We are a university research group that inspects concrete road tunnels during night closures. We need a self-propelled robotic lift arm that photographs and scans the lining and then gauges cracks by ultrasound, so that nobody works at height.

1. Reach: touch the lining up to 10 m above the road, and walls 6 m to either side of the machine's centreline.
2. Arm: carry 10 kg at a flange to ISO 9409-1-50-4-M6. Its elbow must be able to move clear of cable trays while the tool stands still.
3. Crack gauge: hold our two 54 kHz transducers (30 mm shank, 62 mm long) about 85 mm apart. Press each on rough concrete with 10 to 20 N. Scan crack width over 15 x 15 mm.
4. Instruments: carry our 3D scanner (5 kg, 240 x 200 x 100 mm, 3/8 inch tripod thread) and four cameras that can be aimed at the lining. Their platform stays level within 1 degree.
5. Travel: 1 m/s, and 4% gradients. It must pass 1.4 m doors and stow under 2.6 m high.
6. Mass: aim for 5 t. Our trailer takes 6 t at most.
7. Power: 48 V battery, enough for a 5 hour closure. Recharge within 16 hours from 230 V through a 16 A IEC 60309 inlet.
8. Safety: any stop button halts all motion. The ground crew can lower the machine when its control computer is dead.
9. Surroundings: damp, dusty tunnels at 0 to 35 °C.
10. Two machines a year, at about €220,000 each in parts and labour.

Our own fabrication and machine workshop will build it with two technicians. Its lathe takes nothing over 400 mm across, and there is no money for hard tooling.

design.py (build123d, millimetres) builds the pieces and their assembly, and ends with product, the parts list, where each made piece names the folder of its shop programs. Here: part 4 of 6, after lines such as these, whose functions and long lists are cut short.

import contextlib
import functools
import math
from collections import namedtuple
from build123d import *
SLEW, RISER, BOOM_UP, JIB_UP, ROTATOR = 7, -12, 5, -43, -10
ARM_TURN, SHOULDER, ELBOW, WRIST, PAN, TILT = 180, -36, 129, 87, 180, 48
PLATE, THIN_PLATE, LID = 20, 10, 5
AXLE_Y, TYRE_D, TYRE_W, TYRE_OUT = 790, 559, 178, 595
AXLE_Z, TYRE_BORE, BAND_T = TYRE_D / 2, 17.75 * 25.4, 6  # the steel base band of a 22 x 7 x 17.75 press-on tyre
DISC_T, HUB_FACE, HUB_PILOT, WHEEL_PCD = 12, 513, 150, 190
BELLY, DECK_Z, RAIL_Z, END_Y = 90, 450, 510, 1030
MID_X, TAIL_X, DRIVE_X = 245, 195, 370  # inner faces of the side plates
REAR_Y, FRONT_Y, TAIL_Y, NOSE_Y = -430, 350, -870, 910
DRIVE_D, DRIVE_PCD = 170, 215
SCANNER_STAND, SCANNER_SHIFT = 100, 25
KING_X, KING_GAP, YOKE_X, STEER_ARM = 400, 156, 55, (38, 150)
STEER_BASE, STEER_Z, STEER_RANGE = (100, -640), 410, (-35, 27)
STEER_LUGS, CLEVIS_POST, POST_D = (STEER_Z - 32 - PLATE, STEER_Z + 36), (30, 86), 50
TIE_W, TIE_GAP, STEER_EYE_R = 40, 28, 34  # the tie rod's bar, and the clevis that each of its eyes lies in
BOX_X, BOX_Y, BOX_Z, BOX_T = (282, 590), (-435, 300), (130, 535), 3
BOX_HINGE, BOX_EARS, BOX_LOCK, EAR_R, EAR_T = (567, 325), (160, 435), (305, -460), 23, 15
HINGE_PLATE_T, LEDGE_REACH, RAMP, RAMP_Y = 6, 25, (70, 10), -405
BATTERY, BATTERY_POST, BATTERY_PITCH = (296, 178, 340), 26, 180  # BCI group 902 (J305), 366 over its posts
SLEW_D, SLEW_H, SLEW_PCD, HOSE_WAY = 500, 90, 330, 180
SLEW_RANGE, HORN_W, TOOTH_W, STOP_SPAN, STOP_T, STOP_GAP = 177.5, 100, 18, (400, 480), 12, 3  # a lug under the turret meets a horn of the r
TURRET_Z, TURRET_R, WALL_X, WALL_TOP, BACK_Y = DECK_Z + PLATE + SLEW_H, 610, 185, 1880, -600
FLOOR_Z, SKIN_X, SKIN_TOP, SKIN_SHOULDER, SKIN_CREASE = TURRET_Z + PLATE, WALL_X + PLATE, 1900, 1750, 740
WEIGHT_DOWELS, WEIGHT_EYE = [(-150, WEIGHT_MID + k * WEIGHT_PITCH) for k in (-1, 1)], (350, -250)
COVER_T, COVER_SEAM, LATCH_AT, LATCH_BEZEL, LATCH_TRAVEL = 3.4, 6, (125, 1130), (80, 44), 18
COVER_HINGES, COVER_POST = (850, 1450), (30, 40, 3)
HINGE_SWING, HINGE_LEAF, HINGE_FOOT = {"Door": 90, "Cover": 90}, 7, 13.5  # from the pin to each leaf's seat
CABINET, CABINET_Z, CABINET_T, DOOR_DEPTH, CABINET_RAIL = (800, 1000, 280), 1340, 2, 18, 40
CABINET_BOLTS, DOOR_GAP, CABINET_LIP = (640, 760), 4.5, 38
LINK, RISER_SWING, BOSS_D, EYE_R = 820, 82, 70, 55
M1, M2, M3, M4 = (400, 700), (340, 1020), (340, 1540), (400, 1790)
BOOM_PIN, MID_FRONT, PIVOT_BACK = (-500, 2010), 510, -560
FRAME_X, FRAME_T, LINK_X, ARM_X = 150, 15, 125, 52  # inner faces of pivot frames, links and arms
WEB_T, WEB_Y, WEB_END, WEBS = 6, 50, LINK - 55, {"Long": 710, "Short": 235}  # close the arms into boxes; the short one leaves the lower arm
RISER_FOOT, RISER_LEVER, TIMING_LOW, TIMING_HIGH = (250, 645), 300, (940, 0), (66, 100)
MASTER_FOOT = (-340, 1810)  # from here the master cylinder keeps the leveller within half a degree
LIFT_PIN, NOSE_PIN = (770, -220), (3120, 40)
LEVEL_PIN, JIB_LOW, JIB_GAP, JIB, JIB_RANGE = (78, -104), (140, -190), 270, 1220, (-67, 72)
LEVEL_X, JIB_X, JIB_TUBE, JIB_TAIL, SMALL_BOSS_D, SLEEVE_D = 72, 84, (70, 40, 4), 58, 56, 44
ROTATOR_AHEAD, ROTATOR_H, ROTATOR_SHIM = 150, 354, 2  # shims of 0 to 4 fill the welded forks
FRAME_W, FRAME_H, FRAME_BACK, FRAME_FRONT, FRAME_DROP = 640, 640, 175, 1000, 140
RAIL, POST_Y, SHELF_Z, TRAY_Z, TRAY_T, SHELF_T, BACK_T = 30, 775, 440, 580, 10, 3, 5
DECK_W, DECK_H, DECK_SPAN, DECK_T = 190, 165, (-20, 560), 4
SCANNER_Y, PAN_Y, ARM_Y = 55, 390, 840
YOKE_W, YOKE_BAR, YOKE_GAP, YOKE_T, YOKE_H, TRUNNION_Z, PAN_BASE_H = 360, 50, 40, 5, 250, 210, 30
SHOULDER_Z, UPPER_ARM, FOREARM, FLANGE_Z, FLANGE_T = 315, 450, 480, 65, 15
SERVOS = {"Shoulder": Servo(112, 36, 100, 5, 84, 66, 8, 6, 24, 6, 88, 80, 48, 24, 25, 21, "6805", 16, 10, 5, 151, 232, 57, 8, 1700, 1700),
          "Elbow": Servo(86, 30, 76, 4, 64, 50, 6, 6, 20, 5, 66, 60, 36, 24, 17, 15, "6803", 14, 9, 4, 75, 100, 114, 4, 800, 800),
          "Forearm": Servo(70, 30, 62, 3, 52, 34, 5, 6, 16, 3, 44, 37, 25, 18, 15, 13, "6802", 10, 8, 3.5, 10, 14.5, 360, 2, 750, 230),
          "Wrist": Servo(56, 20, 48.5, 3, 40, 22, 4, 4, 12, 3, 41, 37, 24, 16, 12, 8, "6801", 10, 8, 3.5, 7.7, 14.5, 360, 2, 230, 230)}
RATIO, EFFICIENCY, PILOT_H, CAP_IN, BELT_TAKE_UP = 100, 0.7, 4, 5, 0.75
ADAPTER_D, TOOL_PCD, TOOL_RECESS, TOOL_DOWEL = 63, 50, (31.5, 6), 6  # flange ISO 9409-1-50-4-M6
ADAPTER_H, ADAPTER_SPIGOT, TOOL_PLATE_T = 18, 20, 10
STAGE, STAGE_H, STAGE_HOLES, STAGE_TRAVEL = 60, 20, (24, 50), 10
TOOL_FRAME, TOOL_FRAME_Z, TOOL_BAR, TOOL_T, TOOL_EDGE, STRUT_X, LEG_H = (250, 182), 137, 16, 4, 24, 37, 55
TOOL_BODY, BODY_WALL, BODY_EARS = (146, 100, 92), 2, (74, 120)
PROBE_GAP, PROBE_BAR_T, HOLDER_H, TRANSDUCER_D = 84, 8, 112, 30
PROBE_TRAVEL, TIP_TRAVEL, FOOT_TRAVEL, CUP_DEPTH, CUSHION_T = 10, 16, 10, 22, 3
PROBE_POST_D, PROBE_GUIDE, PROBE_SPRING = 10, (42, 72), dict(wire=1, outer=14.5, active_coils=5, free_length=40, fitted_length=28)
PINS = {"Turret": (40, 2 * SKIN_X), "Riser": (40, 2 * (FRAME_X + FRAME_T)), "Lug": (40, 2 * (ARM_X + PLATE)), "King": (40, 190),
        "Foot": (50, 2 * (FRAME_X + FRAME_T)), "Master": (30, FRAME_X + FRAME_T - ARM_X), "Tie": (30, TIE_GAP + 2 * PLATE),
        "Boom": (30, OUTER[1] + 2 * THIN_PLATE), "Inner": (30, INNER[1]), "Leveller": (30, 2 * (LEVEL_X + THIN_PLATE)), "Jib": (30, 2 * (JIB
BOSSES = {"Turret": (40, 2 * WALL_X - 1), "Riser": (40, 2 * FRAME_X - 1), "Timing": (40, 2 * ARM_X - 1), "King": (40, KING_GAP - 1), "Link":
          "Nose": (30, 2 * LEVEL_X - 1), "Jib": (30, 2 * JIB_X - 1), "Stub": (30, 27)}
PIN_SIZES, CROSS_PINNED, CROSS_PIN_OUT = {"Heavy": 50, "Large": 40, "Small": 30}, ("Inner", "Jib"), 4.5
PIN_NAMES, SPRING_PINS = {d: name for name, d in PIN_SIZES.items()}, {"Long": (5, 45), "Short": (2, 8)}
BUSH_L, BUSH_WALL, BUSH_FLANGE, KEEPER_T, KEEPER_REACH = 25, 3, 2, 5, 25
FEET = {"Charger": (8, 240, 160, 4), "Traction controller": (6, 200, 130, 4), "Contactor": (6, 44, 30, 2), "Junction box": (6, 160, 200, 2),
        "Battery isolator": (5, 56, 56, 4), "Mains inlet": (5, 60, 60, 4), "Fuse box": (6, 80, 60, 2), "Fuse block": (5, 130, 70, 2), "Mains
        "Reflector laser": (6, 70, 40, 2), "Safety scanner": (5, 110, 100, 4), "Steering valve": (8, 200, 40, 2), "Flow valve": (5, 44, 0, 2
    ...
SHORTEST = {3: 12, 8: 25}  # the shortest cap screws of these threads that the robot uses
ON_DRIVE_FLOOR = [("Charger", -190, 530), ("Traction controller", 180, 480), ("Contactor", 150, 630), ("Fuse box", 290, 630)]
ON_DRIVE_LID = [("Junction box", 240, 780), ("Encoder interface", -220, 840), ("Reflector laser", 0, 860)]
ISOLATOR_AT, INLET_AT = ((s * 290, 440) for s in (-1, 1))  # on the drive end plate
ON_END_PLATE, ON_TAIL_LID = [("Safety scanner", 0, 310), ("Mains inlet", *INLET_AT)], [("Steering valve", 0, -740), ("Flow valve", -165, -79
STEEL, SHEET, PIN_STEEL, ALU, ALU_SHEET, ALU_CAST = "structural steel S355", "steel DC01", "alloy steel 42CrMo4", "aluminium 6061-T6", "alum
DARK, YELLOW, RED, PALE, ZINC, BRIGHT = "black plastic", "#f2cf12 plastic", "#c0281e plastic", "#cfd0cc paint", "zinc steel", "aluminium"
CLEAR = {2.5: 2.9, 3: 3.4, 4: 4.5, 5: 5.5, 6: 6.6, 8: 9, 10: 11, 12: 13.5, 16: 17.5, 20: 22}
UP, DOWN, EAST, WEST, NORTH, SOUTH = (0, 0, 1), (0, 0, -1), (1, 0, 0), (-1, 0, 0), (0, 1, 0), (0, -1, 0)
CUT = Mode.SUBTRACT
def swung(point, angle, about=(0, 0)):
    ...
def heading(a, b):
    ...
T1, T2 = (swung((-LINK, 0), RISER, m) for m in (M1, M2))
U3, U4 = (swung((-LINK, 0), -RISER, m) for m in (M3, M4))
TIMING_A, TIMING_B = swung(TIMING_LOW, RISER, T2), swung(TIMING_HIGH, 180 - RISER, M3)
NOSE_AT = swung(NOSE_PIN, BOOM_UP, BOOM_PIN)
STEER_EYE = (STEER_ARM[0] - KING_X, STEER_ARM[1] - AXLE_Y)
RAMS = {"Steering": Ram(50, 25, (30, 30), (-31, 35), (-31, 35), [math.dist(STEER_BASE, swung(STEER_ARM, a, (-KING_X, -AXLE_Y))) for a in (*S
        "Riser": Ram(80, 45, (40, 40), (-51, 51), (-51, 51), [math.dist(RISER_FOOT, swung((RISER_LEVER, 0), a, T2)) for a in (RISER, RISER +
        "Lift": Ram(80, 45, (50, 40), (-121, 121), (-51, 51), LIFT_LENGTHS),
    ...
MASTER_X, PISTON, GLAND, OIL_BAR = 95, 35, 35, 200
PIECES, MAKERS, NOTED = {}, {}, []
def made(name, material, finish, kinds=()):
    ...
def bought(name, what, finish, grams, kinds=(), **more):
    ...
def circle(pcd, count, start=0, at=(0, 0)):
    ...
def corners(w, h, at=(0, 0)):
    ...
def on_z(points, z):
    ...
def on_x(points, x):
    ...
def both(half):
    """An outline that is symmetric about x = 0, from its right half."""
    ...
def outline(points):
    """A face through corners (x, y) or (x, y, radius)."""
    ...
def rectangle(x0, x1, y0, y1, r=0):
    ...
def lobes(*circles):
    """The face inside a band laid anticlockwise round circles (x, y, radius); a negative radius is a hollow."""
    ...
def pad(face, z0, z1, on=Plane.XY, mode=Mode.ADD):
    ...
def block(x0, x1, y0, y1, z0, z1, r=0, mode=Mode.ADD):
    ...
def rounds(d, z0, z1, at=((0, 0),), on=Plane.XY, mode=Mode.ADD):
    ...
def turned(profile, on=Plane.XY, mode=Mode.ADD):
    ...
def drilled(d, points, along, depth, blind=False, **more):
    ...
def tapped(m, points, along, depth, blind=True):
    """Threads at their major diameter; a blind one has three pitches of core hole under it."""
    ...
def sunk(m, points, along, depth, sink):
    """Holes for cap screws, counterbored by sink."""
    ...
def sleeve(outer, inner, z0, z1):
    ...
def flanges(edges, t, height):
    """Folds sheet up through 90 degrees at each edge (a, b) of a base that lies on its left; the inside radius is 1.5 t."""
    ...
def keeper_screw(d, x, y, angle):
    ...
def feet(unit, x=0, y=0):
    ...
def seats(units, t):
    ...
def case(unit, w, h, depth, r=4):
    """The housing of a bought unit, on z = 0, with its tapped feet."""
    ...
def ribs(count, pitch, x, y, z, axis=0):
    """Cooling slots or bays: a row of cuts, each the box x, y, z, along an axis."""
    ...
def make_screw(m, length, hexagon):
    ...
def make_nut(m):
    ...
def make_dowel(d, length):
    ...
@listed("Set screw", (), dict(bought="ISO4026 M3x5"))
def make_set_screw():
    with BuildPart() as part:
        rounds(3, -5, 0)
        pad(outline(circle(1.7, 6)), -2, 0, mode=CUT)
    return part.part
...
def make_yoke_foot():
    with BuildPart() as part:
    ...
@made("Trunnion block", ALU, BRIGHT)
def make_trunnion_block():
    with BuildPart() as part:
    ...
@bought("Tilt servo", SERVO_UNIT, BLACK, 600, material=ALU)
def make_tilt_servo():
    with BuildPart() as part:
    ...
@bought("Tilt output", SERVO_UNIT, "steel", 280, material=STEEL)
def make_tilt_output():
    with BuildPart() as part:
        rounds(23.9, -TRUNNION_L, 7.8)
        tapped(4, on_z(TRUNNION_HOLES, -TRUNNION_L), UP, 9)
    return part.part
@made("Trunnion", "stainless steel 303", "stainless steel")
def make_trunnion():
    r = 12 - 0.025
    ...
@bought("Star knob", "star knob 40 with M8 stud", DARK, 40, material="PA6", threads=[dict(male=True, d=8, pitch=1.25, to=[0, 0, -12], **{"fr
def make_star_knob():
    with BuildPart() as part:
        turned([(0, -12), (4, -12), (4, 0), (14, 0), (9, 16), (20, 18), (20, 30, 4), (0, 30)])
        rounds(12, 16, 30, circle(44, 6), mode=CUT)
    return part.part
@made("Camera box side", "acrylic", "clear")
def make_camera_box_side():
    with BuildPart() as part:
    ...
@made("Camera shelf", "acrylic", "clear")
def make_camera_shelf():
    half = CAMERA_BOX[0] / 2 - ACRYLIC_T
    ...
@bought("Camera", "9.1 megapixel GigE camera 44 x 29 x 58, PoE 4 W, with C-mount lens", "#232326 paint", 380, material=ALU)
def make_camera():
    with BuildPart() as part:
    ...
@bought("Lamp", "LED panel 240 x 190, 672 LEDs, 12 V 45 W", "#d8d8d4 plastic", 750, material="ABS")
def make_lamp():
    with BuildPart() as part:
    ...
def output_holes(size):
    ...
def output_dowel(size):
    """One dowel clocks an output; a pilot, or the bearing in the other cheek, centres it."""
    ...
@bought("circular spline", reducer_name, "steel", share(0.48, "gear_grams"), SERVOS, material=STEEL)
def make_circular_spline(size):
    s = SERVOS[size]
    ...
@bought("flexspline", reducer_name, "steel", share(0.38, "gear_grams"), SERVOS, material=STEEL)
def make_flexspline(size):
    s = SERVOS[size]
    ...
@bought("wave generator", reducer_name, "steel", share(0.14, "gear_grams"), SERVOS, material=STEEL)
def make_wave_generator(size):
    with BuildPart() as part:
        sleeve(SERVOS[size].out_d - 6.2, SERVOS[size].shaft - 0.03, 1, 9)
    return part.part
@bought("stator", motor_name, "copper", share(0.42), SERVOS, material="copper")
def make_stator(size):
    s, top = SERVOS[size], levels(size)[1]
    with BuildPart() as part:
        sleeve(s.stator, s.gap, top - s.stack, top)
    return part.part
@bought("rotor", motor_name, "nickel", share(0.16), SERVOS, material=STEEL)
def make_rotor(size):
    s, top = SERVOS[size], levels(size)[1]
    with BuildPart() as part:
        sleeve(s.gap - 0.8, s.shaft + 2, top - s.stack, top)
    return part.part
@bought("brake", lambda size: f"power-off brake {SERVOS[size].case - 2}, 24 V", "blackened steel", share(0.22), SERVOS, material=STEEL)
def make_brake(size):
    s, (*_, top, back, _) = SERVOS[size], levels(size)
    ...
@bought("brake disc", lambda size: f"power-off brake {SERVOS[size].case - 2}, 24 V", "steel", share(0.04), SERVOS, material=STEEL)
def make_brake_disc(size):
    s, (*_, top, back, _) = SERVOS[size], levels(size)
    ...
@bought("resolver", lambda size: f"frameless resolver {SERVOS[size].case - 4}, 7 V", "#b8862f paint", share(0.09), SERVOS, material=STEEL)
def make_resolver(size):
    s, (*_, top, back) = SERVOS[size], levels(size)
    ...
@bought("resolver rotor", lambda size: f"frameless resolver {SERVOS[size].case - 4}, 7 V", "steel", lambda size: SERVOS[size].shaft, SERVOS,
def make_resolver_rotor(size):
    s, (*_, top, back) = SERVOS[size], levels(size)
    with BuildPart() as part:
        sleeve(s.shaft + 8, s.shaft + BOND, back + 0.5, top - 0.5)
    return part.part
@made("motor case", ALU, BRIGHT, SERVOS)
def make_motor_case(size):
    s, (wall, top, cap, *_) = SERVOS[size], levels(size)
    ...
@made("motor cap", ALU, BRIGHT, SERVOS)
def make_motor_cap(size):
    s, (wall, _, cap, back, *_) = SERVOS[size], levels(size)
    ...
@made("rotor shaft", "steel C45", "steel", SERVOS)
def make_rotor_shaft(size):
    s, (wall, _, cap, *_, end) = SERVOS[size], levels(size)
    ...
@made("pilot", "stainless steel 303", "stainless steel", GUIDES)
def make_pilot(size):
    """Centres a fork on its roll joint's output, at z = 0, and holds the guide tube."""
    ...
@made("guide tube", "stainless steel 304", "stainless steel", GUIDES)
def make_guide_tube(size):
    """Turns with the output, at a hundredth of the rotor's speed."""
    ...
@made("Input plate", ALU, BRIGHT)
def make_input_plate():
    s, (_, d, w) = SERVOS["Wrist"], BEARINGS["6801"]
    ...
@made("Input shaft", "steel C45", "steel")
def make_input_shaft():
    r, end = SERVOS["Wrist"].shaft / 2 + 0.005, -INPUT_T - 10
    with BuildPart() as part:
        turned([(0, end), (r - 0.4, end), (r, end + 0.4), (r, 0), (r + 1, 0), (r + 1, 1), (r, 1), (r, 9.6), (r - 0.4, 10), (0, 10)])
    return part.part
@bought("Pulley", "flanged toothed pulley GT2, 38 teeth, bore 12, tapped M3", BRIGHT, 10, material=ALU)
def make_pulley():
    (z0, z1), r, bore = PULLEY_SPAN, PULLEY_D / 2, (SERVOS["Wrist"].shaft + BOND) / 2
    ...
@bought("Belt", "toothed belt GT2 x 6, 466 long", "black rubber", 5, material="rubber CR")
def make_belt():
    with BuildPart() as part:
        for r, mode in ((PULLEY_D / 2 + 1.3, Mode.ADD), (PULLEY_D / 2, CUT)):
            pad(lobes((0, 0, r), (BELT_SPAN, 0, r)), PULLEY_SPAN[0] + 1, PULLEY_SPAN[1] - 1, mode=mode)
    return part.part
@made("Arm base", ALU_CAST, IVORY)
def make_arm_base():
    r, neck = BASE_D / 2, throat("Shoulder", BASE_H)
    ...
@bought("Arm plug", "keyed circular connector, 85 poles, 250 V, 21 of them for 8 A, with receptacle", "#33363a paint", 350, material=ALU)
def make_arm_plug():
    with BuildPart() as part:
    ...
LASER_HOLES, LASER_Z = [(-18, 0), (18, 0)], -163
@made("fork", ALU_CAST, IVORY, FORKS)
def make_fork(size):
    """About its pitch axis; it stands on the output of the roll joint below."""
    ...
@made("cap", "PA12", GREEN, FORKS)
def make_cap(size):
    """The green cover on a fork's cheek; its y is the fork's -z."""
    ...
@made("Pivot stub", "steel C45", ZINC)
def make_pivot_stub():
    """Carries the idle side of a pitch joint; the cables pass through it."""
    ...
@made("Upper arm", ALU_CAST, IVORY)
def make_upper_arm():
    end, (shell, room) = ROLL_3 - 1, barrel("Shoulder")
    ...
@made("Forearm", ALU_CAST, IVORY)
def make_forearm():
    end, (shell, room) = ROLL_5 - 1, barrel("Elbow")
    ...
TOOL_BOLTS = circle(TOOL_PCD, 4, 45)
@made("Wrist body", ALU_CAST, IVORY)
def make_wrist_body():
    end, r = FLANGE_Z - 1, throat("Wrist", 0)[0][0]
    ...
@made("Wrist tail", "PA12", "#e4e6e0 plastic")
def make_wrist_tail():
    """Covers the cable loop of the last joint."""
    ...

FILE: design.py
@made("Tool flange", ALU, BRIGHT)
def make_tool_flange():
    """Its face is that of ISO 9409-1-50-4-M6."""
    s, r, recess, floor = SERVOS["Wrist"], ADAPTER_D / 2, TOOL_RECESS[0] / 2, FLANGE_T - TOOL_RECESS[1]
    spigot = s.pilot / 2 - 0.015
    with BuildPart() as part:
        turned([(4, 0.5 - PILOT_H), (spigot - 0.4, 0.5 - PILOT_H), (spigot, 0.9 - PILOT_H), (spigot, 0), (r - 0.5, 0), (r, 0.5), (r, FLANGE_T - 0.5), (r - 0.5, FLANGE_T),
                (recess + 0.5, FLANGE_T), (recess, FLANGE_T - 0.5), (recess, floor), (4, floor)])
        sunk(4, on_z(output_holes("Wrist"), floor), DOWN, floor, 4.5)
        drilled(s.dowel, on_z(output_dowel("Wrist"), floor), DOWN, floor, ream=True)
        tapped(6, on_z(TOOL_BOLTS, FLANGE_T), DOWN, FLANGE_T, False)
        drilled(TOOL_DOWEL, [(TOOL_PCD / 2, 0, FLANGE_T)], DOWN, TOOL_DOWEL + 1, True, ream=True)
    return part.part


@bought("Sensor board", "microcontroller board with inertial sensor, 5 V 0.5 W, on an adhesive foam pad", "#b5281e paint", 40, material="FR4")
def make_sensor_board():
    with BuildPart() as part:
        block(-22, 22, -30, 30, 0, 3, 3)
        block(-27, 27, -35, 35, 3, 4.6, 3)
        block(-9, 9, -12, 6, 4.6, 7)
        for x in (-23, 23):
            block(x - 1.3, x + 1.3, -25, 25, 4.6, 13)
        block(-6, 6, 22, 35, 4.6, 15)
    return part.part


@bought("Arm laser", "2D laser scanner 50 x 50 x 70, 5 V 2.5 W", "#26282c plastic", 160, material="PC")
def make_arm_laser():
    with BuildPart() as part:
        block(-25, 25, -25, 25, 0, 32, 6)
        block(-25, 25, -38, -20, 0, 4, 4)
        turned([(0, 32), (21, 32), (18, 68, 5), (0, 68)])
        drilled(CLEAR[3], [(x, -32, 4) for x, _ in LASER_HOLES], DOWN, 4)
    return part.part


# ======== Crack tool
STRUT_Y, STRUT_Z, LEGS = TOOL_FRAME[1] / 2 + 1.5 * TOOL_T, ADAPTER_H + TOOL_PLATE_T / 2, corners(TOOL_FRAME[0] - TOOL_BAR, TOOL_FRAME[1] - TOOL_BAR)
STAGE_Z, TIP_HOLES, ON_TOOL_FRAME = ADAPTER_H + TOOL_PLATE_T, [(0, -14), (0, 14)], [("Tool camera", 0, -LEGS[0][1]), ("Tool socket", 0, LEGS[0][1])]
STAGE_UNIT = "miniature linear stage 60 x 60 x 20 with stepper motor 24 V 0.8 A and lead screw"


@made("Tool adapter", ALU, BRIGHT)
def make_tool_adapter():
    r, low, high, h = ADAPTER_D / 2, TOOL_RECESS[0] / 2 - 0.015, ADAPTER_SPIGOT / 2 - 0.015, ADAPTER_H
    with BuildPart() as part:
        turned([(6, -5), (low - 0.5, -5), (low, -4.5), (low, 0), (r - 1, 0), (r, 1), (r, h - 1), (r - 1, h), (high, h), (high, h + 4.5), (high - 0.5, h + 5), (6, h + 5)])
        drilled(CLEAR[6], on_z(TOOL_BOLTS, h), DOWN, h)
        drilled(TOOL_DOWEL, [(TOOL_PCD / 2, 0, h)], DOWN, h, ream=True)
    return part.part


@made("Tool plate", ALU, BRIGHT)
def make_tool_plate():
    """Four horns reach out to the frame's struts."""
    inner, outer = STRUT_X - 7, STRUT_X + 7
    quarter = [(34, 25, 15), (outer, 50, 15), (outer, STRUT_Y), (inner, STRUT_Y), (inner, 60, 15), (18, 38, 12)]
    with BuildPart() as part:
        pad(outline(both([*((x, -y, *r) for x, y, *r in quarter[::-1]), *quarter])), 0, TOOL_PLATE_T)
        sunk(6, on_z(TOOL_BOLTS, TOOL_PLATE_T), DOWN, TOOL_PLATE_T, 6.5)
        for d, x in ((ADAPTER_SPIGOT, 0), (TOOL_DOWEL, TOOL_PCD / 2)):
            drilled(d, [(x, 0, TOOL_PLATE_T)], DOWN, TOOL_PLATE_T, ream=True)
        tapped(3, on_z(corners(*STAGE_HOLES), TOOL_PLATE_T), DOWN, TOOL_PLATE_T, False)
        tapped(4, on_z(corners(*BODY_EARS), TOOL_PLATE_T), DOWN, TOOL_PLATE_T, False)
        for s in (1, -1):
            tapped(4, [(x, s * STRUT_Y, TOOL_PLATE_T / 2) for x in (-STRUT_X, STRUT_X)], (0, -s, 0), 14)
    return part.part


@made("Tool body", "PA12", DARK)
def make_tool_body():
    """Houses both stages; their motors stand out through its walls."""
    (x, y), h, t = (size / 2 for size in TOOL_BODY[:2]), TOOL_BODY[2], BODY_WALL
    with BuildPart() as part:
        block(-x, x, -y, y, 0, h, 8)
        for u, v in corners(*BODY_EARS):
            block(u - 7, u + 7, *sorted((0, v + math.copysign(7, v))), 0, 4, 3)
        block(t - x, x - t, t - y, y - t, 0, h, 8 - t, CUT)
        block(-x, 0, -19, 19, 0, 37, mode=CUT)
        block(-19 - STAGE_TRAVEL, 19 + STAGE_TRAVEL, -y, 0, 0, STAGE_H + 37, mode=CUT)
        rounds(CLEAR[4], 0, 4, corners(*BODY_EARS), mode=CUT)
    return part.part


@bought("Stage base", STAGE_UNIT, "#1f2023 paint", 330, material=ALU)
def make_stage_base():
    with BuildPart() as part:
        block(-STAGE / 2, STAGE / 2, -STAGE / 2, STAGE / 2, 0, STAGE_H / 2, 2)
        block(-45, -STAGE / 2, -15, 15, 0, STAGE_H / 2)
        pad(rectangle(-17.5, 17.5, 0, 35, 4), -95, -45, Plane.YZ)
        block(-15 - STAGE_TRAVEL, 15 + STAGE_TRAVEL, -6.05, 6.05, 3.9, STAGE_H / 2, mode=CUT)
        drilled(CLEAR[3], on_z(corners(*STAGE_HOLES), STAGE_H / 2), DOWN, STAGE_H / 2)
    return part.part


@bought("Stage slide", STAGE_UNIT, "#1f2023 paint", 70, material=ALU)
def make_stage_slide():
    with BuildPart() as part:
        block(-STAGE / 2, STAGE / 2, -19, 19, STAGE_H / 2 + 0.05, STAGE_H, 2)
        block(-15, 15, -6, 6, 4, STAGE_H / 2 + 1)
        tapped(3, on_z(corners(*STAGE_HOLES[::-1]), STAGE_H), DOWN, STAGE_H / 2 - 0.05, False)
    return part.part


@made("Probe bar", ALU, BRIGHT)
def make_probe_bar():
    with BuildPart() as part:
        pad(lobes((PROBE_GAP / 2, 0, 10), (12, 24, 7), (-12, 24, 7), (-PROBE_GAP / 2, 0, 10), (-12, -24, 7), (12, -24, 7)), 0, PROBE_BAR_T)
        drilled(CLEAR[3], on_z(corners(*STAGE_HOLES), PROBE_BAR_T), DOWN, PROBE_BAR_T)
        drilled(CLEAR[4], on_z(circle(PROBE_GAP, 2), PROBE_BAR_T), DOWN, PROBE_BAR_T)
        tapped(3, on_z(TIP_HOLES, PROBE_BAR_T), DOWN, PROBE_BAR_T, False)
    return part.part


SPRING_SEAT = PROBE_GUIDE[0] - PROBE_SPRING["fitted_length"]


@made("Probe post", "acetal (POM)", DARK)
def make_probe_post():
    """Guides a holder, and keeps its sound out of the bar; its step ends the holder's travel."""
    r, step, top = PROBE_POST_D / 2 - 0.04, PROBE_GUIDE[0] - PROBE_TRAVEL, PROBE_GUIDE[1]
    with BuildPart() as part:
        turned([(0, 0), (8.5, 0), (9, 0.5), (9, SPRING_SEAT), (6, SPRING_SEAT), (6, step), (r, step), (r, top - 0.5), (r - 0.5, top), (0, top)])
        tapped(4, [(0, 0, 0)], UP, 11)
        tapped(4, [(0, 0, top)], DOWN, 12)
    return part.part


@made("Probe spring", "spring steel", "steel")
def make_probe_spring():
    """10 N as fitted, 18 N at the end of the travel."""
    with BuildPart() as part:
        sleeve(PROBE_SPRING["outer"], PROBE_SPRING["outer"] - 2 * PROBE_SPRING["wire"], 0, PROBE_SPRING["fitted_length"])
    return part.part


@made("Probe holder", ALU, BRIGHT)
def make_probe_holder():
    """Slides on its post; the washer that keeps it there lies in the room under the cup."""
    r, bore, out, (foot, neck), floor = TRANSDUCER_D / 2 + CUSHION_T, PROBE_POST_D / 2, TRANSDUCER_D / 2 + 8, PROBE_GUIDE, HOLDER_H - CUP_DEPTH
    with BuildPart() as part:
        turned([(bore + 0.3, foot), (8.5, foot), (8.5, floor - 8, 2), (out, floor - 8), (out, HOLDER_H), (r + 0.5, HOLDER_H), (r, HOLDER_H - 0.5), (r, floor), (bore, floor), (bore, foot + 0.3)])
        drilled(13, [(0, 0, HOLDER_H)], DOWN, HOLDER_H - neck, True, flat=True)
        tapped(4, [(0, out, HOLDER_H - 11)], SOUTH, out - r + 0.5, False)
        drilled(8, [(out, 0, HOLDER_H - 12)], WEST, out - r + 1)  # coaxial lead
    return part.part


@bought("Probe cushion", "soft rubber end cap for a tube of 30, wall 3, pierced for a lead", "black rubber", 10, material="rubber EPDM")
def make_probe_cushion():
    """Keeps the transducer off its holder's metal, and lets it tilt onto the wall."""
    r, grip = TRANSDUCER_D / 2, 0.4
    with BuildPart() as part:
        turned([(0, 0), (r + CUSHION_T, 0), (r + CUSHION_T, CUP_DEPTH), (r - grip, CUP_DEPTH), (r - grip, CUSHION_T), (0, CUSHION_T)])
        drilled(8, [(r + CUSHION_T, 0, CUP_DEPTH - 12)], WEST, CUSHION_T + 1)
    return part.part


@bought("Transducer", "piezoceramic transducer 54 kHz, 30 mm face, with dry coupling pad", "#1fae86 plastic", 130, material="stainless steel 304")
def make_transducer():
    r = TRANSDUCER_D / 2 - 0.03
    with BuildPart() as part:
        turned([(0, 0), (r, 0), (r, 26), (19, 28, 3), (20, 62, 10), (0, 62)])
    return part.part


TIP_UNIT, TIP_FOOT, TIP_GUIDE = f"piezo contact tip sensor on its sprung slide, {TIP_TRAVEL} mm at 2 N", 5, 109


def plunger_room(d, top, travel):
    """The guide and the chamber of a sprung plunger, whose collar rests 6 under the top."""
    rounds(d + 0.1, top - 6, top, mode=CUT)
    rounds(d + 2.1, top - 8 - travel, top - 6, mode=CUT)


def plunger_stem(d, top, travel):
    rounds(d, top - 6, top + travel)
    rounds(d + 2, top - 8, top - 6)


@bought("Width tip", TIP_UNIT, "#3a3a3e paint", 120, material=ALU)
def make_width_tip():
    with BuildPart() as part:
        block(-8, 8, -19, 19, 0, TIP_FOOT, 2)
        block(-8, 8, -8, 8, TIP_FOOT, TIP_GUIDE, 2)
        plunger_room(8, TIP_GUIDE, TIP_TRAVEL)
        drilled(CLEAR[3], on_z(TIP_HOLES, TIP_FOOT), DOWN, TIP_FOOT)
    return part.part


@bought("Tip plunger", TIP_UNIT, "#3a3a3e paint", 30, material=ALU)
def make_tip_plunger():
    with BuildPart() as part:
        plunger_stem(8, TIP_GUIDE, TIP_TRAVEL)
        turned([(0, 0), (7, 0), (14, 7), (14, 17), (3, 27), (1, 37), (0, 37)], Plane.XY.offset(TIP_GUIDE + TIP_TRAVEL))
    return part.part


@made("Foot spacer", ALU, BRIGHT)
def make_foot_spacer():
    with BuildPart() as part:
        turned([(0, 0), (5.5, 0), (6, 0.5), (6, LEG_H - 0.5), (5.5, LEG_H), (0, LEG_H)])
        tapped(4, [(0, 0, 0)], UP, 14)
        tapped(4, [(0, 0, LEG_H)], DOWN, 12)
    return part.part


@made("Tool frame", ALU_SHEET, BRIGHT)
def make_tool_frame():
    """A ring of flat bars with folded edges; each long side runs back to the tool plate as two slanted struts. z runs from its front toward the arm."""
    x, y, face = TOOL_FRAME[0] / 2, TOOL_FRAME[1] / 2, TOOL_FRAME_Z + TOOL_T
    depth, foot = face - ADAPTER_H, STRUT_X + 9
    with BuildPart() as part:
        block(-x, x, -y, y, 0, TOOL_T)
        flanges([((x, 1 - y), (x, y - 1)), ((-x, y - 1), (-x, 1 - y))], TOOL_T, TOOL_EDGE)
        flanges([((x - 1, y), (1 - x, y)), ((1 - x, -y), (x - 1, -y))], TOOL_T, depth)
        block(TOOL_BAR - x, x - TOOL_BAR, TOOL_BAR - y, y - TOOL_BAR, 0, TOOL_T, 8, CUT)
        for s in (1, -1):
            pad(outline([(s * x, TOOL_EDGE + 2), (s * x, depth), (s * foot, depth), (s * foot, depth - TOOL_PLATE_T)]), -2 * y, 2 * y, Plane.XZ, CUT)
            drilled(CLEAR[4], [(u, s * (STRUT_Y + TOOL_T), face - STRUT_Z) for u in (-STRUT_X, STRUT_X)], (0, -s, 0), TOOL_T)
        pad(outline(both([(x - 22, TOOL_EDGE + 2, 4), (foot - 18, depth - 14, 4)])), -2 * y, 2 * y, Plane.XZ, CUT)
        drilled(CLEAR[4], on_z(LEGS, TOOL_T), DOWN, TOOL_T)
        seats(ON_TOOL_FRAME, TOOL_T)
    return part.part


FOOT_UNIT, FOOT_SWITCH_H = f"plunger limit switch 24 V with M4 stud, that trips after 1 mm and has {FOOT_TRAVEL} mm of sprung travel", 26


@bought("Foot switch", FOOT_UNIT, RED, 40, material="PA6-GF30", threads=[dict(male=True, d=4, pitch=0.7, to=[0, 0, -8], **{"from": [0, 0, 0]})])
def make_foot_switch():
    with BuildPart() as part:
        rounds(4, -8, 0)
        block(-14, 14, -10, 10, 0, FOOT_SWITCH_H - 6, 3)
        block(-9, 9, -8, 8, FOOT_SWITCH_H - 6, FOOT_SWITCH_H, 2)
        ribs(2, 20, (-9, 9), (-0.5, 0.5), (3, 17), 1)  # terminal covers
        plunger_room(6, FOOT_SWITCH_H, FOOT_TRAVEL)
    return part.part


@bought("Foot plunger", FOOT_UNIT, "brass", 5, material="brass C360")
def make_foot_plunger():
    with BuildPart() as part:
        plunger_stem(6, FOOT_SWITCH_H, FOOT_TRAVEL)
        turned([(0, 0), (3, 0), (3, 3, 2), (0, 3)], Plane.XY.offset(FOOT_SWITCH_H + FOOT_TRAVEL))
    return part.part


@bought("Tool camera", "miniature network camera, PoE 3 W", DARK, 90, material="ABS")
def make_tool_camera():
    with BuildPart() as part:
        case("Tool camera", 34, 26, 30)
        rounds(16, 30, 42)
    return part.part


@bought("Tool socket", "sensor distribution box with keyed 32-pole hybrid plug for steppers, switches, Ethernet and USB", DARK, 60, material="PA6")
def make_tool_socket():
    with BuildPart() as part:
        case("Tool socket", 36, 26, 30)
    return part.part


# ======== Where each copy stands, what holds it, and the order in which it goes in
PLACES, BODIES, JOINS, STEPS = {}, {"chassis": []}, [], [[]]
JOINTS, LOOPS, COUPLES, STOPS, DRIVES, SPRINGS, MOTORS = [], [], [], [], [], [], {}
SIDE, ACROSS, FLIP = Location(Plane.YZ), Location(Plane.XZ), Rot(180, 0, 0)  # SIDE: x, y, z of a side view are y, z, x
WAY_IN = 300
CHASSIS, TURRET = Location(), Rot(0, 0, SLEW)
VIEW = TURRET * SIDE
BOOM = VIEW * Pos(BOOM_PIN) * Rot(0, 0, BOOM_UP)
LEVELLER = VIEW * Pos(NOSE_AT)
HEAD = LEVELLER * Pos(swung((JIB, 0), JIB_UP, JIB_LOW))
FRAME = HEAD * Pos(ROTATOR_AHEAD, -FRAME_DROP) * SIDE.inverse() * Rot(0, 0, ROTATOR)
CABINET_BACK = TURRET * Pos(0, BACK_Y - CABINET_RAIL, CABINET_Z) * ACROSS
PAN_SEAT = FRAME * Pos(0, PAN_Y, TRAY_Z + TRAY_T + DECK_H)
YOKE = PAN_SEAT * Pos(0, 0, PAN_BASE_H + 2 + THIN_PLATE) * Rot(0, 0, PAN)
CAMERAS = YOKE * Pos(0, 0, TRUNNION_Z) * Rot(0, -TILT, 0)
LINK_0 = FRAME * Pos(0, ARM_Y, TRAY_Z + TRAY_T) * Rot(0, 0, ARM_TURN - 90)
LINK_1 = LINK_0 * Pos(0, 0, SHOULDER_Z) * Rot(0, 0, 90)
LINK_2 = LINK_1 * Rot(0, SHOULDER, 0)
LINK_3 = LINK_2 * Pos(0, 0, UPPER_ARM)
LINK_4 = LINK_3 * Rot(0, ELBOW, 0)
LINK_5 = LINK_4 * Pos(0, 0, FOREARM)
LINK_6 = LINK_5 * Rot(0, WRIST, 0)
LINK_7 = LINK_6 * Pos(0, 0, FLANGE_Z) * Rot(0, 0, 90)
TOOL = LINK_7 * Pos(0, 0, FLANGE_T)


def point(frame, p=(0, 0, 0)):
    return [round(v, 3) for v in (frame * Pos(p)).position]


def pointing(frame, way=UP):
    """Kept exact: a cylinder's stroke lies square to its pins, or its linkage would bind."""
    return [round(v, 13) for v in ((frame * Pos(way)).position - frame.position).normalized()]


def stepping(frame, way, length):
    return [round(length * v, 3) for v in pointing(frame, way)]


def enter(name, body, place):
    PLACES.setdefault(name, []).append(place)
    BODIES.setdefault(body, []).append(f"{name}-{len(PLACES[name])}")
    return BODIES[body][-1]


def join(these, those, how):
    """Pairs two lists of copies; the shorter one is repeated."""
    JOINS.extend([these[k % len(these)], those[k % len(those)], how] for k in range(max(len(these), len(those))))


def coming(names, direction, travel, first=()):
    """A step of the order; first are the moves, in the product's frame and from the last back, that bring the pieces to where their straight way in begins."""
    return {"put": names, "path": [[round(travel * v, 3) for v in direction], *map(list, first)]} if first else {"put": names, "from": [round(v, 6) for v in direction], "travel": travel}


def put(name, body, places, way=UP, travel=WAY_IN, first=(), **joins):
    """Copies of a piece that come in along way, in their own coordinates; weld=[partners, ...] and the like name their joins."""
    names, steps = [], {}
    for place in places if isinstance(places, list) else [places]:
        names.append(enter(name, body, place))
        steps.setdefault(tuple(round(v, 6) for v in pointing(place, way)), []).append(names[-1])
    STEPS[-1].extend(coming(some, direction, travel, first) for direction, some in steps.items())
    for how, partners in joins.items():
        for partner in partners:
            join(names, partner, how)
    return names


def put_unit(parts, frame, way=UP, travel=WAY_IN):
    """The parts (name, body) or (name, body, place) of one bought unit, which go in together."""
    names = [enter(name, body, place[0] if place else frame) for name, body, *place in parts]
    STEPS[-1].append(coming(names, pointing(frame, way), travel))
    return names


@contextlib.contextmanager
def aside(name, frame=CHASSIS, way=UP, travel=WAY_IN, first=()):
    """What is put within is built on the bench, and then comes in as one."""
    STEPS.append([])
    yield
    steps = STEPS.pop()
    STEPS[-1] += [{"group": name, "steps": steps}, coming(["@" + name], pointing(frame, way), travel, first)]

def standard(name, what, make, *sizes):
    if name not in PIECES:
        PIECES[name], MAKERS[name] = {"bought": what}, functools.cache(functools.partial(make, *sizes))
    return name


def facing(frame, points, along):
    """Places at points whose z is against along."""
    return [frame * Location(Plane(p, z_dir=-Vector(along))) for p in points]


def screws(m, length, body, frame, points, along=DOWN, hexagon=False, travel=0, first=()):
    """Screws whose heads bear at points; hexagon bolts from M12."""
    hexagon = hexagon or m >= 12
    name = standard(f"{'Bolt' if hexagon else 'Screw'} M{m}x{length}", f"{'ISO4017' if hexagon else 'ISO4762'} M{m}x{length}", make_screw, m, length, hexagon)
    return put(name, body, facing(frame, points, along), travel=travel or length + 2, first=first)


def nuts(m, body, frame, points, along=DOWN, travel=20, first=()):
    """Self-locking nuts that bear at points."""
    return put(standard(f"Nut M{m}", f"ISO7040 M{m}", make_nut, m), body, facing(frame, points, along), travel=travel, first=first)


def dowels(d, length, body, frame, points, along, partner, travel=0):
    """Dowel pins that are pressed into partner until their tips are at points."""
    return put(standard(f"Dowel {d}x{length}", f"ISO2338 {d}x{length}", make_dowel, d, length), body, facing(frame, points, along), travel=travel or length + 5, press=[partner])


def mount(units, body, plate, t, way=UP, **way_in):
    """Bought units on the upper face of a plate, screwed from behind."""
    names = []
    for unit, x, y in units:
        m = FEET[unit][0]
        names += put_unit([(unit, body)] + [("Scanner hood", body)] * (unit == "Safety scanner"), plate * Pos(x, y, t), way)
        length = max(n for n in (6, 8, 10, 12, 16, 20, 25, 30, 35) if n <= t + 2 * m)
        screws(m, max(length, SHORTEST.get(m, 0)), body, plate, on_z(feet(unit, x, y), 0), UP, **way_in)
    return names


def pin(kind, body, frame, at, z=None, magnet=False, nut=False, **way_in):
    """A pin with its welded keeper, at (x, y, direction of the keeper); the keeper lies on z."""
    d, width = PINS[kind]
    place, bolt = frame * Pos(at[0], at[1], width / 2 if z is None else z) * Rot(0, 0, at[2]), keeper_screw(d, 0, 0, 0)
    with aside(f"{kind} pin {len(PLACES.get(kind + ' pin', ())) + 1}", place, **way_in):
        shaft = put(f"{kind} pin", body, place)
        put(f"{PIN_NAMES[d]} keeper", body, place, weld=[shaft])
        if magnet:
            put("Position magnet", body, place * Pos(0, 0, -width - 2) * FLIP)
    screws(8, 25 if nut else 16, body, place, [(*bolt, KEEPER_T)], hexagon=not nut)
    if nut:
        nuts(8, body, place, [(*bolt, -JIB_TUBE[2])], UP, 18, [stepping(place, EAST, 40)])
    if kind in CROSS_PINNED:
        put("Long spring pin", body, facing(place, [(SPRING_PINS["Long"][1] / 2, 0, -width - CROSS_PIN_OUT)], WEST), travel=45, press=[shaft])


def bushes(kind, body, bosses, places):
    d, width = BOSSES[kind]
    for name, place in zip(bosses, places):
        ends = [Pos(0, 0, BUSH_L / 2)] if width < 2 * BUSH_L else [turn * Pos(0, 0, width / 2 - BUSH_FLANGE) for turn in (Location(), FLIP)]
        put(f"{PIN_NAMES[d]} bush", body, [place * end for end in ends], press=[[name]])


def pair(name, body, frame, inner, t, **joins):
    """Two like plates, one each side of z = 0, which come in from their own sides."""
    return put(name, body, frame * Pos(0, 0, inner), **joins) + put(name, body, frame * Pos(0, 0, -inner - t), DOWN, **joins)


def joint(name, on, moves, frame, way=UP, span=None, kind="hinge", **more):
    JOINTS.append({"name": name, "type": kind, "on": on, "moves": moves, "at": point(frame), "axis": pointing(frame, way), **({"range": [round(v, 2) for v in span]} if span else {}), **more})


def loop(first, second, frame):
    LOOPS.append({"between": [first, second], "at": point(frame), "axis": pointing(frame)})


def drive(name, by, rated, peak, speed, **more):
    DRIVES.append({"joint": name, "by": by, "rated": rated, "peak": peak, "speed": speed, "brake": True, **more})


def stops(name, ends, between):
    STOPS.extend({"joint": name, "at": round(end, 2), "between": between} for end in ends)


def cylinder(kind, parent, child, frame, foot, eye, way=NORTH, roll=0):
    """A cylinder from a pin of parent to a pin of child; rolled by 180 it has its valve block on the other side."""
    name, (short, long, drawn) = kind.lower(), RAMS[kind].lengths
    near, far = (frame * Pos(p) * Rot(0, 0, heading(foot, eye)) * Rot(roll, 0, 0) for p in (foot, eye))
    joint(f"{name} foot", parent, f"{name} barrel", near)
    joint(f"{name} stroke", f"{name} barrel", f"{name} rod", near, EAST, (short - drawn, long - drawn), "slide")
    loop(f"{name} rod", child, far)
    names = put_unit([(f"{kind} barrel", f"{name} barrel"), (f"{kind} rod", f"{name} rod", far)], near, way)
    stops(f"{name} stroke", (short - drawn, long - drawn), names)
    return names


def wheel(name, hub):
    with aside(f"{name} wheel", hub):
        rim = put("Wheel rim", name, hub)
        put("Wheel disc", name, hub, weld=[rim])
        band, tyre = put_unit([("Tyre band", name), ("Tyre", name)], hub)
        join([band], rim, "press")
    screws(16, 35, name, hub, on_z(circle(WHEEL_PCD, 6), DISC_T))
    return [name, tyre]


def battery_box(side, s, stop):
    """It swings out on two shoulder screws when its lock pin is drawn, and the batteries then lift straight out."""
    body, lock, across = f"{side.lower()} box", f"{side.lower()} lock pin", Rot(0, 0, 90 + 90 * s)
    box, hinge = Pos(s * BOX_X[1], sum(BOX_Y) / 2, sum(BOX_Z) / 2) * across * SIDE, Pos(s * BOX_HINGE[0], BOX_HINGE[1])
    catch, bar = Pos(s * BOX_LOCK[0], BOX_LOCK[1], BOX_Z[0]), Pos(s * CLAMP_X, sum(BOX_Y) / 2, BATTERY_TOP)
    cleats = [bar * Rot(0, 0, a) * Pos(0, -BOX_INSIDE, CLAMP_BAR + 12) for a in (0, 180)]
    with aside(body, box, DOWN):
        shell = put(f"{side} battery box", body, box)
        floor = put("Battery floor", body, box * Pos(0, LID - BOX_H / 2) * Rot(90, 0, 0), weld=[shell])
        put("Battery wall", body, box * Pos(0, 0, BOX_W - LID), weld=[shell, floor])
        put("Battery cleat", body, cleats, weld=[shell])
        doubler = put("Hinge plate", body, hinge * Pos(0, -EARS["Box"] - HINGE_PLATE_T * (s < 0)) * Rot(0, 0, 90 - 90 * s) * ACROSS, (0, 0, -s), weld=[shell])
        put("Box ear", body, [hinge * Pos(0, 0, z + PLATE + EAR_T * (s < 0)) * Rot(0, 90 - 90 * s, 0) for z in BOX_EARS], NORTH, weld=[doubler])
        put("Box tab", body, catch, SOUTH, weld=[shell])
        rear = s * (BOX_L / 2 - BOX_T)
        put("Box handle", body, box * Location(Plane((rear, sum(BOX_GRIP[:2]) / 2, BOX_GRIP[2]), NORTH, (0, 0, -s))), NORTH, weld=[shell])
        put("Battery grommet", body, facing(box, on_x(BOX_WAYS, -s * BOX_INSIDE), (s, 0, 0)), snap=[shell])
    put("Shoulder screw", "chassis", [hinge * Pos(0, 0, z + PLATE) for z in BOX_EARS], travel=50)
    put("Lock pin", lock, catch * Pos(0, 0, THIN_PLATE), travel=50)
    cells = [Pos(s * BATTERY_X, y, BOX_Z[0] + LID) * Rot(0, 0, 180 * (k % 2)) for k, y in enumerate(BATTERY_Y)]
    for cell in cells[::3]:
        put("Battery", body, cell, NORTH, 30, [(0, 0, BOX_H)], rests=[floor])
    put("Battery", body, cells[1:3], travel=BOX_H, rests=[floor])
    put("Battery bar", body, bar * Pos(0, 0, CLAMP_BAR / 2) * Rot(0, 0, 90), travel=11, first=[(s * 32, 0, 0), (0, 0, 100)])
    for cleat in cleats:
        screws(8, 25, body, cleat, [(0, CLEAT[1] / 2 + 1, 25 - 12)])
    fuse = Pos(s * (BATTERY_X + POSTS_AT[0]), sum(BOX_Y) / 2 + s * POSTS_AT[1], BATTERY_TOP + BATTERY_POST)
    put("Battery fuse", body, fuse, travel=50)
    screws(8, 16, body, fuse, on_z(FUSE_LUGS, FUSE_LUG_T), hexagon=True)
    lid = box * Pos(0, BOX_H / 2 + BOX_T + 4.5) * Rot(90, 0, 0)
    with aside(f"{body} lid", lid, DOWN):
        cover = put("Battery lid", body, lid)
        put("Lid liner", body, lid * Pos(0, 0, BOX_T), glue=[cover])
    for way in (1, -1):
        screws(6, 12, body, box, [(way * BOX_L / 2, BOX_H / 2 - BOX_LID_DROP, z) for z in BOX_LID_SCREWS], (-way, 0, 0))
    joint(lock, "chassis", lock, catch, span=(0, 40), kind="slide", comes_out=True)
    joint(body, "chassis", body, hinge * Pos(0, 0, sum(BOX_Z) / 2), (0, 0, s), (0, BOX_SWING), after={lock: 40}, holds_by="hand")
    stops(body, [BOX_SWING], shell + stop)


def build_chassis():
    c = "chassis"
    floor = put("Mid floor", c, Pos(0, 0, BELLY))
    sides = pair("Mid side", c, SIDE, MID_X, PLATE, weld=[floor])
    rear = put("Rear bulkhead", c, Pos(0, REAR_Y) * ACROSS, weld=[sides])
    front = put("Front bulkhead", c, Pos(0, FRONT_Y + PLATE) * ACROSS, DOWN, weld=[sides])
    put("Deck", c, Pos(0, 0, DECK_Z), weld=[sides, rear, front])
    drives = pair("Drive side", c, SIDE, DRIVE_X, PLATE, weld=[front])
    posts = pair("Corner post", c, SIDE * Pos(FRONT_Y + 5, 0), BOX_X[1] - THIN_PLATE, THIN_PLATE, weld=[front])
    put("Chassis ear", c, [Pos(s * BOX_HINGE[0], BOX_HINGE[1], z) * Rot(0, 0, 180) for s in (1, -1) for z in BOX_EARS], NORTH, 100, weld=[front])
    put("Drive floor", c, Pos(0, 0, BELLY), weld=[drives])
    nose, tail = Pos(0, NOSE_Y) * Rot(0, 0, 180) * ACROSS, Pos(0, TAIL_Y) * ACROSS
    put("Drive end plate", c, nose, weld=[drives])
    tails = pair("Tail side", c, SIDE, TAIL_X, PLATE, weld=[rear])
    ledges = put("Box ledge", c, [Pos(s * BOX_LOCK[0], BOX_LOCK[1], BOX_Z[0] - EAR_T * (s > 0)) * Rot(0, 90 - 90 * s, 0) for s in (1, -1)], EAST, weld=[sides])
    put("Box ramp", c, [Pos(s * (BOX_LOCK[0] + LEDGE_REACH), RAMP_Y + s * EAR_T / 2, BOX_Z[0]) * Rot(0, 0, 90 - 90 * s) * ACROSS for s in (1, -1)], EAST, 100, weld=[ledges])
    put("Axle beam", c, Pos(0, -AXLE_Y, AXLE_Z), weld=[tails])
    put("Steering lug", c, [Pos(*STEER_BASE, z) for z in STEER_LUGS], weld=[tails[:1]])
    stand = tail * Pos(SCANNER_SHIFT, ON_END_PLATE[0][2], THIN_PLATE + SCANNER_STAND - 4)
    put("Scanner stand", c, stand * Pos(0, 0, 4) * FLIP, DOWN, weld=[put("Tail end plate", c, tail, weld=[tails])])
    kings = [Pos(s * KING_X, -AXLE_Y, AXLE_Z) * Rot(0, 0, 90 - 90 * s) for s in (1, -1)]
    lugs = [put("Axle lug", c, [k * Pos(0, 0, z) for k in kings], EAST, weld=[tails]) for z in (50, -70)]
    bosses = put("King boss", c, kings, weld=lugs)
    put("Axle gusset", c, [k * Pos(TAIL_X + PLATE - KING_X, PLATE / 2, 70) * ACROSS for k in kings], NORTH, weld=[tails, lugs[0]])
    encoder = kings[0] * Pos(0, 0, ENCODER_Z)
    bushes("King", c, bosses, kings)
    put("Encoder arm", c, encoder, EAST, weld=[tails[:1]])
    mount([("Steering encoder", 0, 0)], c, encoder, LID)
    mount(ON_END_PLATE, c, nose, THIN_PLATE)
    mount([("Battery isolator", 0, 0)], c, nose * Pos(*ISOLATOR_AT, THIN_PLATE) * FLIP, THIN_PLATE)
    mount([("Safety scanner", 0, 0)], c, stand, 4)
    mount(ON_DRIVE_FLOOR, c, Pos(0, 0, BELLY), PLATE)

    wheels = []
    for side, s in (("left", -1), ("right", 1)):
        yoke, king = f"{side} yoke", Pos(s * KING_X, -AXLE_Y, AXLE_Z) * Rot(0, 90 + 90 * s, 0)
        back = king * Pos(-YOKE_X, 0) * Rot(0, 0, 180) * SIDE
        hub = back * Pos(0, 0, HUB_FACE - KING_X - YOKE_X)
        with aside(yoke, king, WEST):
            plate = put("Yoke plate", yoke, back)
            lug = put("Yoke lug", yoke, king * Pos(0, 0, -KING_GAP / 2 - PLATE), DOWN, weld=[plate])
            arm = put("Steering arm" if s < 0 else "Yoke lug", yoke, king * Pos(0, 0, KING_GAP / 2), weld=[plate])
            if s < 0:
                post = put("Clevis post", yoke, king * Pos(*CLEVIS_POST, KING_GAP / 2 + PLATE), weld=[arm])
                put("Clevis strap", yoke, king * Pos(0, 0, STEER_LUGS[1] - AXLE_Z), weld=[post])
            under = KING_GAP / 2 + PLATE + TIE_GAP / 2
            post = put("Tie post", yoke, king * Pos(*CLEVIS_POST, s * under - TIE_GAP / 2), (0, 0, s), weld=[lug if s < 0 else arm])
            put("Clevis strap", yoke, king * Pos(0, 0, s * (under + (TIE_GAP + PLATE) / 2) - PLATE / 2), (0, 0, s), weld=[post])
            put_unit([("Spindle", yoke), ("Idler hub", f"{side} idler")], hub)
            screws(16, 35, yoke, back, on_z(YOKE_BOLTS, 0), UP)
        pin("King", yoke, king, (0, 0, 90), KING_GAP / 2 + PLATE, magnet=s > 0)
        joint(f"{side} steer", c, yoke, Pos(s * KING_X, -AXLE_Y, AXLE_Z), span=STEER_RANGE if s < 0 else None)
        joint(f"{side} idler", yoke, f"{side} idler", hub, (0, 0, s))
        wheels.append((f"{side} idler", hub))
        hub = Pos(s * HUB_FACE, AXLE_Y, AXLE_Z) * Rot(0, 0, 90 - 90 * s) * SIDE
        unit = put_unit([("Drive motor", c), ("Drive hub", f"{side} drive")], hub, travel=400)
        screws(16, 35, c, hub, on_z(circle(DRIVE_PCD, 6, 30), DRIVE_X - HUB_FACE), UP, travel=DRIVE_X + 15)
        joint(f"{side} drive", c, f"{side} drive", hub, (0, 0, s))
        drive(f"{side} drive", unit, 500, 2400, 245)
        wheels.append((f"{side} drive", hub))
    lug_z = AXLE_Z - KING_GAP / 2 - PLATE
    eyes = [Pos(s * STEER_EYE[0], STEER_EYE[1], lug_z - (TIE_GAP + BUSH_FLANGE) / 2) for s in (1, -1)]
    with aside("tie rod", CHASSIS, WEST):
        bar = put("Tie rod", "tie rod", Pos(0, STEER_EYE[1], eyes[0].position.Z - PLATE / 2))
        bushes("Stub", "tie rod", put("Stub boss", "tie rod", eyes, weld=[bar]), eyes)
    for side, s in (("left", 1), ("right", -1)):
        pin("Tie", f"{side} yoke", CHASSIS, (s * STEER_EYE[0], STEER_EYE[1], -90), lug_z + PLATE, travel=PINS["Tie"][1] + 4, first=[(0, 100, 0)])
    joint("tie rod", "left yoke", "tie rod", eyes[0])
    loop("tie rod", "right yoke", eyes[1])
    drive("left steer", cylinder("Steering", c, "left yoke", Pos(0, 0, STEER_Z), STEER_BASE, STEER_EYE, WEST), 2500, 3200, 15)
    pin("Master", c, CHASSIS, (*STEER_BASE, 0), STEER_LUGS[1] + PLATE)
    pin("Master", "left yoke", CHASSIS, (*STEER_EYE, -90), STEER_LUGS[1] + PLATE)
    rolling = [wheel(*w) for w in wheels]

    for end, units in (("Drive", ON_DRIVE_LID), ("Tail", ON_TAIL_LID)):
        with aside(f"{end} lid"):
            lid = put(f"{end} lid", c, Pos(0, 0, RAIL_Z))
            put("Edge guard", c, Pos(0, LID_SLOT_Y[end], RAIL_Z), snap=[lid])
            mount(units, c, Pos(0, 0, RAIL_Z), LID)
        screws(8, 16, c, CHASSIS, on_z(LID_SCREWS[end], RAIL_Z + LID), hexagon=True)
    battery_box("Right", 1, posts[:1])
    battery_box("Left", -1, posts[1:])
    seat = Pos(0, 0, DECK_Z + PLATE)
    drive("slew", put_unit([("Slew housing", c), ("Slew ring", "turret", seat * TURRET)], seat), 4000, 8000, 5)
    screws(20, 45, c, CHASSIS, on_z(circle(SLEW_PCD, 8, 22.5), DECK_Z), UP)
    ends = (-SLEW_RANGE - SLEW, SLEW_RANGE - SLEW)
    joint("slew", c, "turret", seat, span=ends)
    stops("slew", ends, ["Turret stop-1", *rear])
    return rolling


def bulkhead(side):
    return TURRET * Pos((1 if side == "Right" else -1) * sum(BULKHEAD_X) / 2, BULKHEAD_Y, FLOOR_Z + BULKHEAD_H / 2) * Rot(0, 0, 180) * ACROSS


def build_turret():
    t = "turret"
    with aside("turret"):
        plate = put("Turret plate", t, TURRET * Pos(0, 0, TURRET_Z))
        put("Turret stop", t, TURRET * Pos(0, 0, TURRET_Z - STOP_T), DOWN, weld=[plate])
        pair("Cylinder lug", t, VIEW * Pos(RISER_FOOT), ARM_X, PLATE, weld=[plate])
        walls = pair("Turret wall", t, VIEW, WALL_X, PLATE, weld=[plate])
        put("Turret back", t, TURRET * Pos(0, BACK_Y + THIN_PLATE + 5) * ACROSS, weld=[walls])
        for s in (1, -1):
            put("Cabinet rail", t, TURRET * Pos(0, BACK_Y - CABINET_RAIL / 2, CABINET_Z + s * CABINET_BOLTS[1] / 2), SOUTH, weld=[walls])
        for side, wall in zip(("Right", "Left"), walls):
            put(f"{side} bulkhead", t, bulkhead(side), weld=[plate, [wall]])
        for side, s, wall in zip(("right", "left"), (1, -1), walls):
            hinges = [TURRET * cover_hinge(s, z) for z in COVER_HINGES]
            post = put("Cover post", t, TURRET * cover_hinge(s, 0) * Location(Plane((2, -HINGE_FOOT - COVER_POST[0] / 2, 0), (0, 0, s), EAST)), EAST, weld=[plate])
            cover, units = f"{side} cover", [put_unit([("Cover hinge foot", t), ("Cover hinge leaf", f"{side} cover")], place, NORTH) for place in hinges]
            join([foot for foot, _ in units], post, "weld")
            joint(cover, t, cover, hinges[0], span=(0, HINGE_SWING["Cover"]), holds_by="hand", after={f"{side} latch": LATCH_TRAVEL})
            stops(cover, [HINGE_SWING["Cover"]], [*post, units[0][1]])
            dowels(20, 50, t, TURRET, on_x(WEIGHT_DOWELS, s * WALL_X), (-s, 0, 0), [wall])
    screws(20, 45, t, TURRET, on_z(circle(SLEW_PCD, 8, 22.5), FLOOR_Z))


def riser_link(body, plate, inner, frame, ends, way, webs=()):
    """Two plates on bosses; ends: (kind of boss, place) for each; webs: the kinds that close its top and its bottom."""
    with aside(body, VIEW, way):
        bosses = [put(f"{kind} boss", body, frame * at) for kind, at in ends]
        sides = []
        for way_in, z in ((UP, inner), (DOWN, -inner - PLATE)):
            sides += put(plate, body, frame * Pos(0, 0, z), way_in, weld=[b for b, (_, at) in zip(bosses, ends) if at.position.Z * z >= 0])
        for kind, s in zip(webs, (1, -1)):
            put(f"{kind} web", body, frame * Location(Plane((0, s * (WEB_Y - WEB_T), 0), EAST, (0, s, 0))), weld=[sides])
        for (kind, at), boss in zip(ends, bosses):
            bushes(kind, body, boss, [frame * at])


def inclinometer(body, place, name="Inclinometer"):
    put(name, body, place)
    screws(5, 12, body, place, on_z(INCLINE_HOLES, 6))


def build_riser():
    lower = [VIEW * Pos(p) * Rot(0, 0, RISER) for p in (T1, T2)]
    upper = [VIEW * Pos(p) * Rot(0, 0, 180 - RISER) for p in (M3, M4)]
    ends = [("Turret", Location()), ("Riser", Pos(LINK, 0))]
    riser_link("lower link", "Riser link", LINK_X, lower[0], ends, NORTH)
    timing = VIEW * Pos(TIMING_A) * Rot(0, 0, heading(TIMING_A, TIMING_B))
    with aside("lower arm with its cylinder", VIEW, NORTH, 1400):
        riser_link("lower arm", "Lower arm", ARM_X, lower[1], ends, NORTH, ("Long", "Short"))
        inclinometer("lower arm", lower[1] * Pos(550, 0, ARM_X + PLATE))
        drive("riser", cylinder("Riser", "turret", "lower arm", VIEW, RISER_FOOT, swung((RISER_LEVER, 0), RISER, T2), WEST), 15000, 17000, 4)
        pin("Lug", "lower arm", lower[1], (RISER_LEVER, 0, 0))
        with aside("timing link", VIEW, NORTH):
            eyes = [timing, timing * Pos(math.dist(TIMING_A, TIMING_B), 0)]
            bosses = put("Timing boss", "timing link", eyes)
            put("Timing link", "timing link", timing * Pos(0, 0, -PLATE / 2), weld=[bosses])
            bushes("Timing", "timing link", bosses, eyes)
        pin("Lug", "lower arm", lower[1], (*TIMING_LOW, 180))
    pin("Lug", "turret", VIEW, (*RISER_FOOT, -60))
    for p in (T1, T2):
        pin("Turret", "turret", VIEW, (*p, 0))
    with aside("upper riser", VIEW, NORTH):
        back = put("Boom pivot back", "boom pivot", TURRET * Pos(0, PIVOT_BACK) * ACROSS)
        lug = put("Master lug", "boom pivot", VIEW * Pos(0, 0, ARM_X), weld=[back])
        web = put("Master web", "boom pivot", TURRET * Pos(0, MASTER_WEB[0]) * ACROSS, EAST, weld=[lug])
        sides = pair("Boom pivot side", "boom pivot", VIEW, FRAME_X, FRAME_T, weld=[back])
        join(web, sides[:1], "weld")
        shelf = put("Pivot shelf", "boom pivot", TURRET * Pos(0, 0, SHELF_LEVEL), SOUTH, weld=[back, sides])
        put("Chain lug", "boom pivot", TURRET * Pos(RISER_CHAIN_AT[0], CHAIN_LUG_Y + 6) * ACROSS, NORTH, weld=[shelf])
        riser_link("upper arm", "Upper arm plate", ARM_X, upper[0], [("Riser", Location()), ("Riser", Pos(LINK, 0))], EAST, ("Long", "Long"))
        pin("Riser", "boom pivot", VIEW, PIVOT_PINS["arm"][1:])
        outer = FRAME_X - 0.5 - BUSH_FLANGE - BUSH_L / 2
        riser_link("upper link", "Riser link", LINK_X, upper[1], [("Riser", Location()), ("Link", Pos(LINK, 0, outer)), ("Link", Pos(LINK, 0, -outer) * FLIP)], EAST)
        eye = swung(LIFT_PIN, BOOM_UP, BOOM_PIN)
        drive("boom", cylinder("Lift", "boom pivot", "boom", VIEW, U4, eye, EAST), 26000, 30000, 3)
        cylinder("Master", "boom pivot", "boom", VIEW * Pos(0, 0, MASTER_X), MASTER_FOOT, eye)
        pin("Foot", "boom pivot", VIEW, PIVOT_PINS["link"][1:])
        pin("Master", "boom pivot", VIEW, PIVOT_PINS["master"][1:], FRAME_X + FRAME_T)
    pin("Lug", "upper arm", upper[0], (*TIMING_HIGH, -10))
    with aside("mid pivot", VIEW, EAST):
        front = put("Mid pivot front", "mid pivot", TURRET * Pos(0, MID_FRONT + THIN_PLATE) * ACROSS)
        pair("Mid pivot side", "mid pivot", VIEW, FRAME_X, FRAME_T, weld=[front])
    for p in MID_PINS:
        pin("Riser", "mid pivot", VIEW, p)
    joint("riser", "turret", "lower arm", lower[1], span=(0, RISER_SWING))
    joint("lower link", "turret", "lower link", lower[0])
    joint("mid pivot", "lower arm", "mid pivot", VIEW * Pos(M2))
    joint("timing link", "lower arm", "timing link", timing)
    joint("upper arm", "mid pivot", "upper arm", upper[0])
    joint("upper link", "mid pivot", "upper link", upper[1])
    joint("boom pivot", "upper arm", "boom pivot", VIEW * Pos(U3))
    loop("lower link", "mid pivot", VIEW * Pos(M1))
    loop("timing link", "upper arm", VIEW * Pos(TIMING_B))
    loop("upper link", "boom pivot", VIEW * Pos(U4))
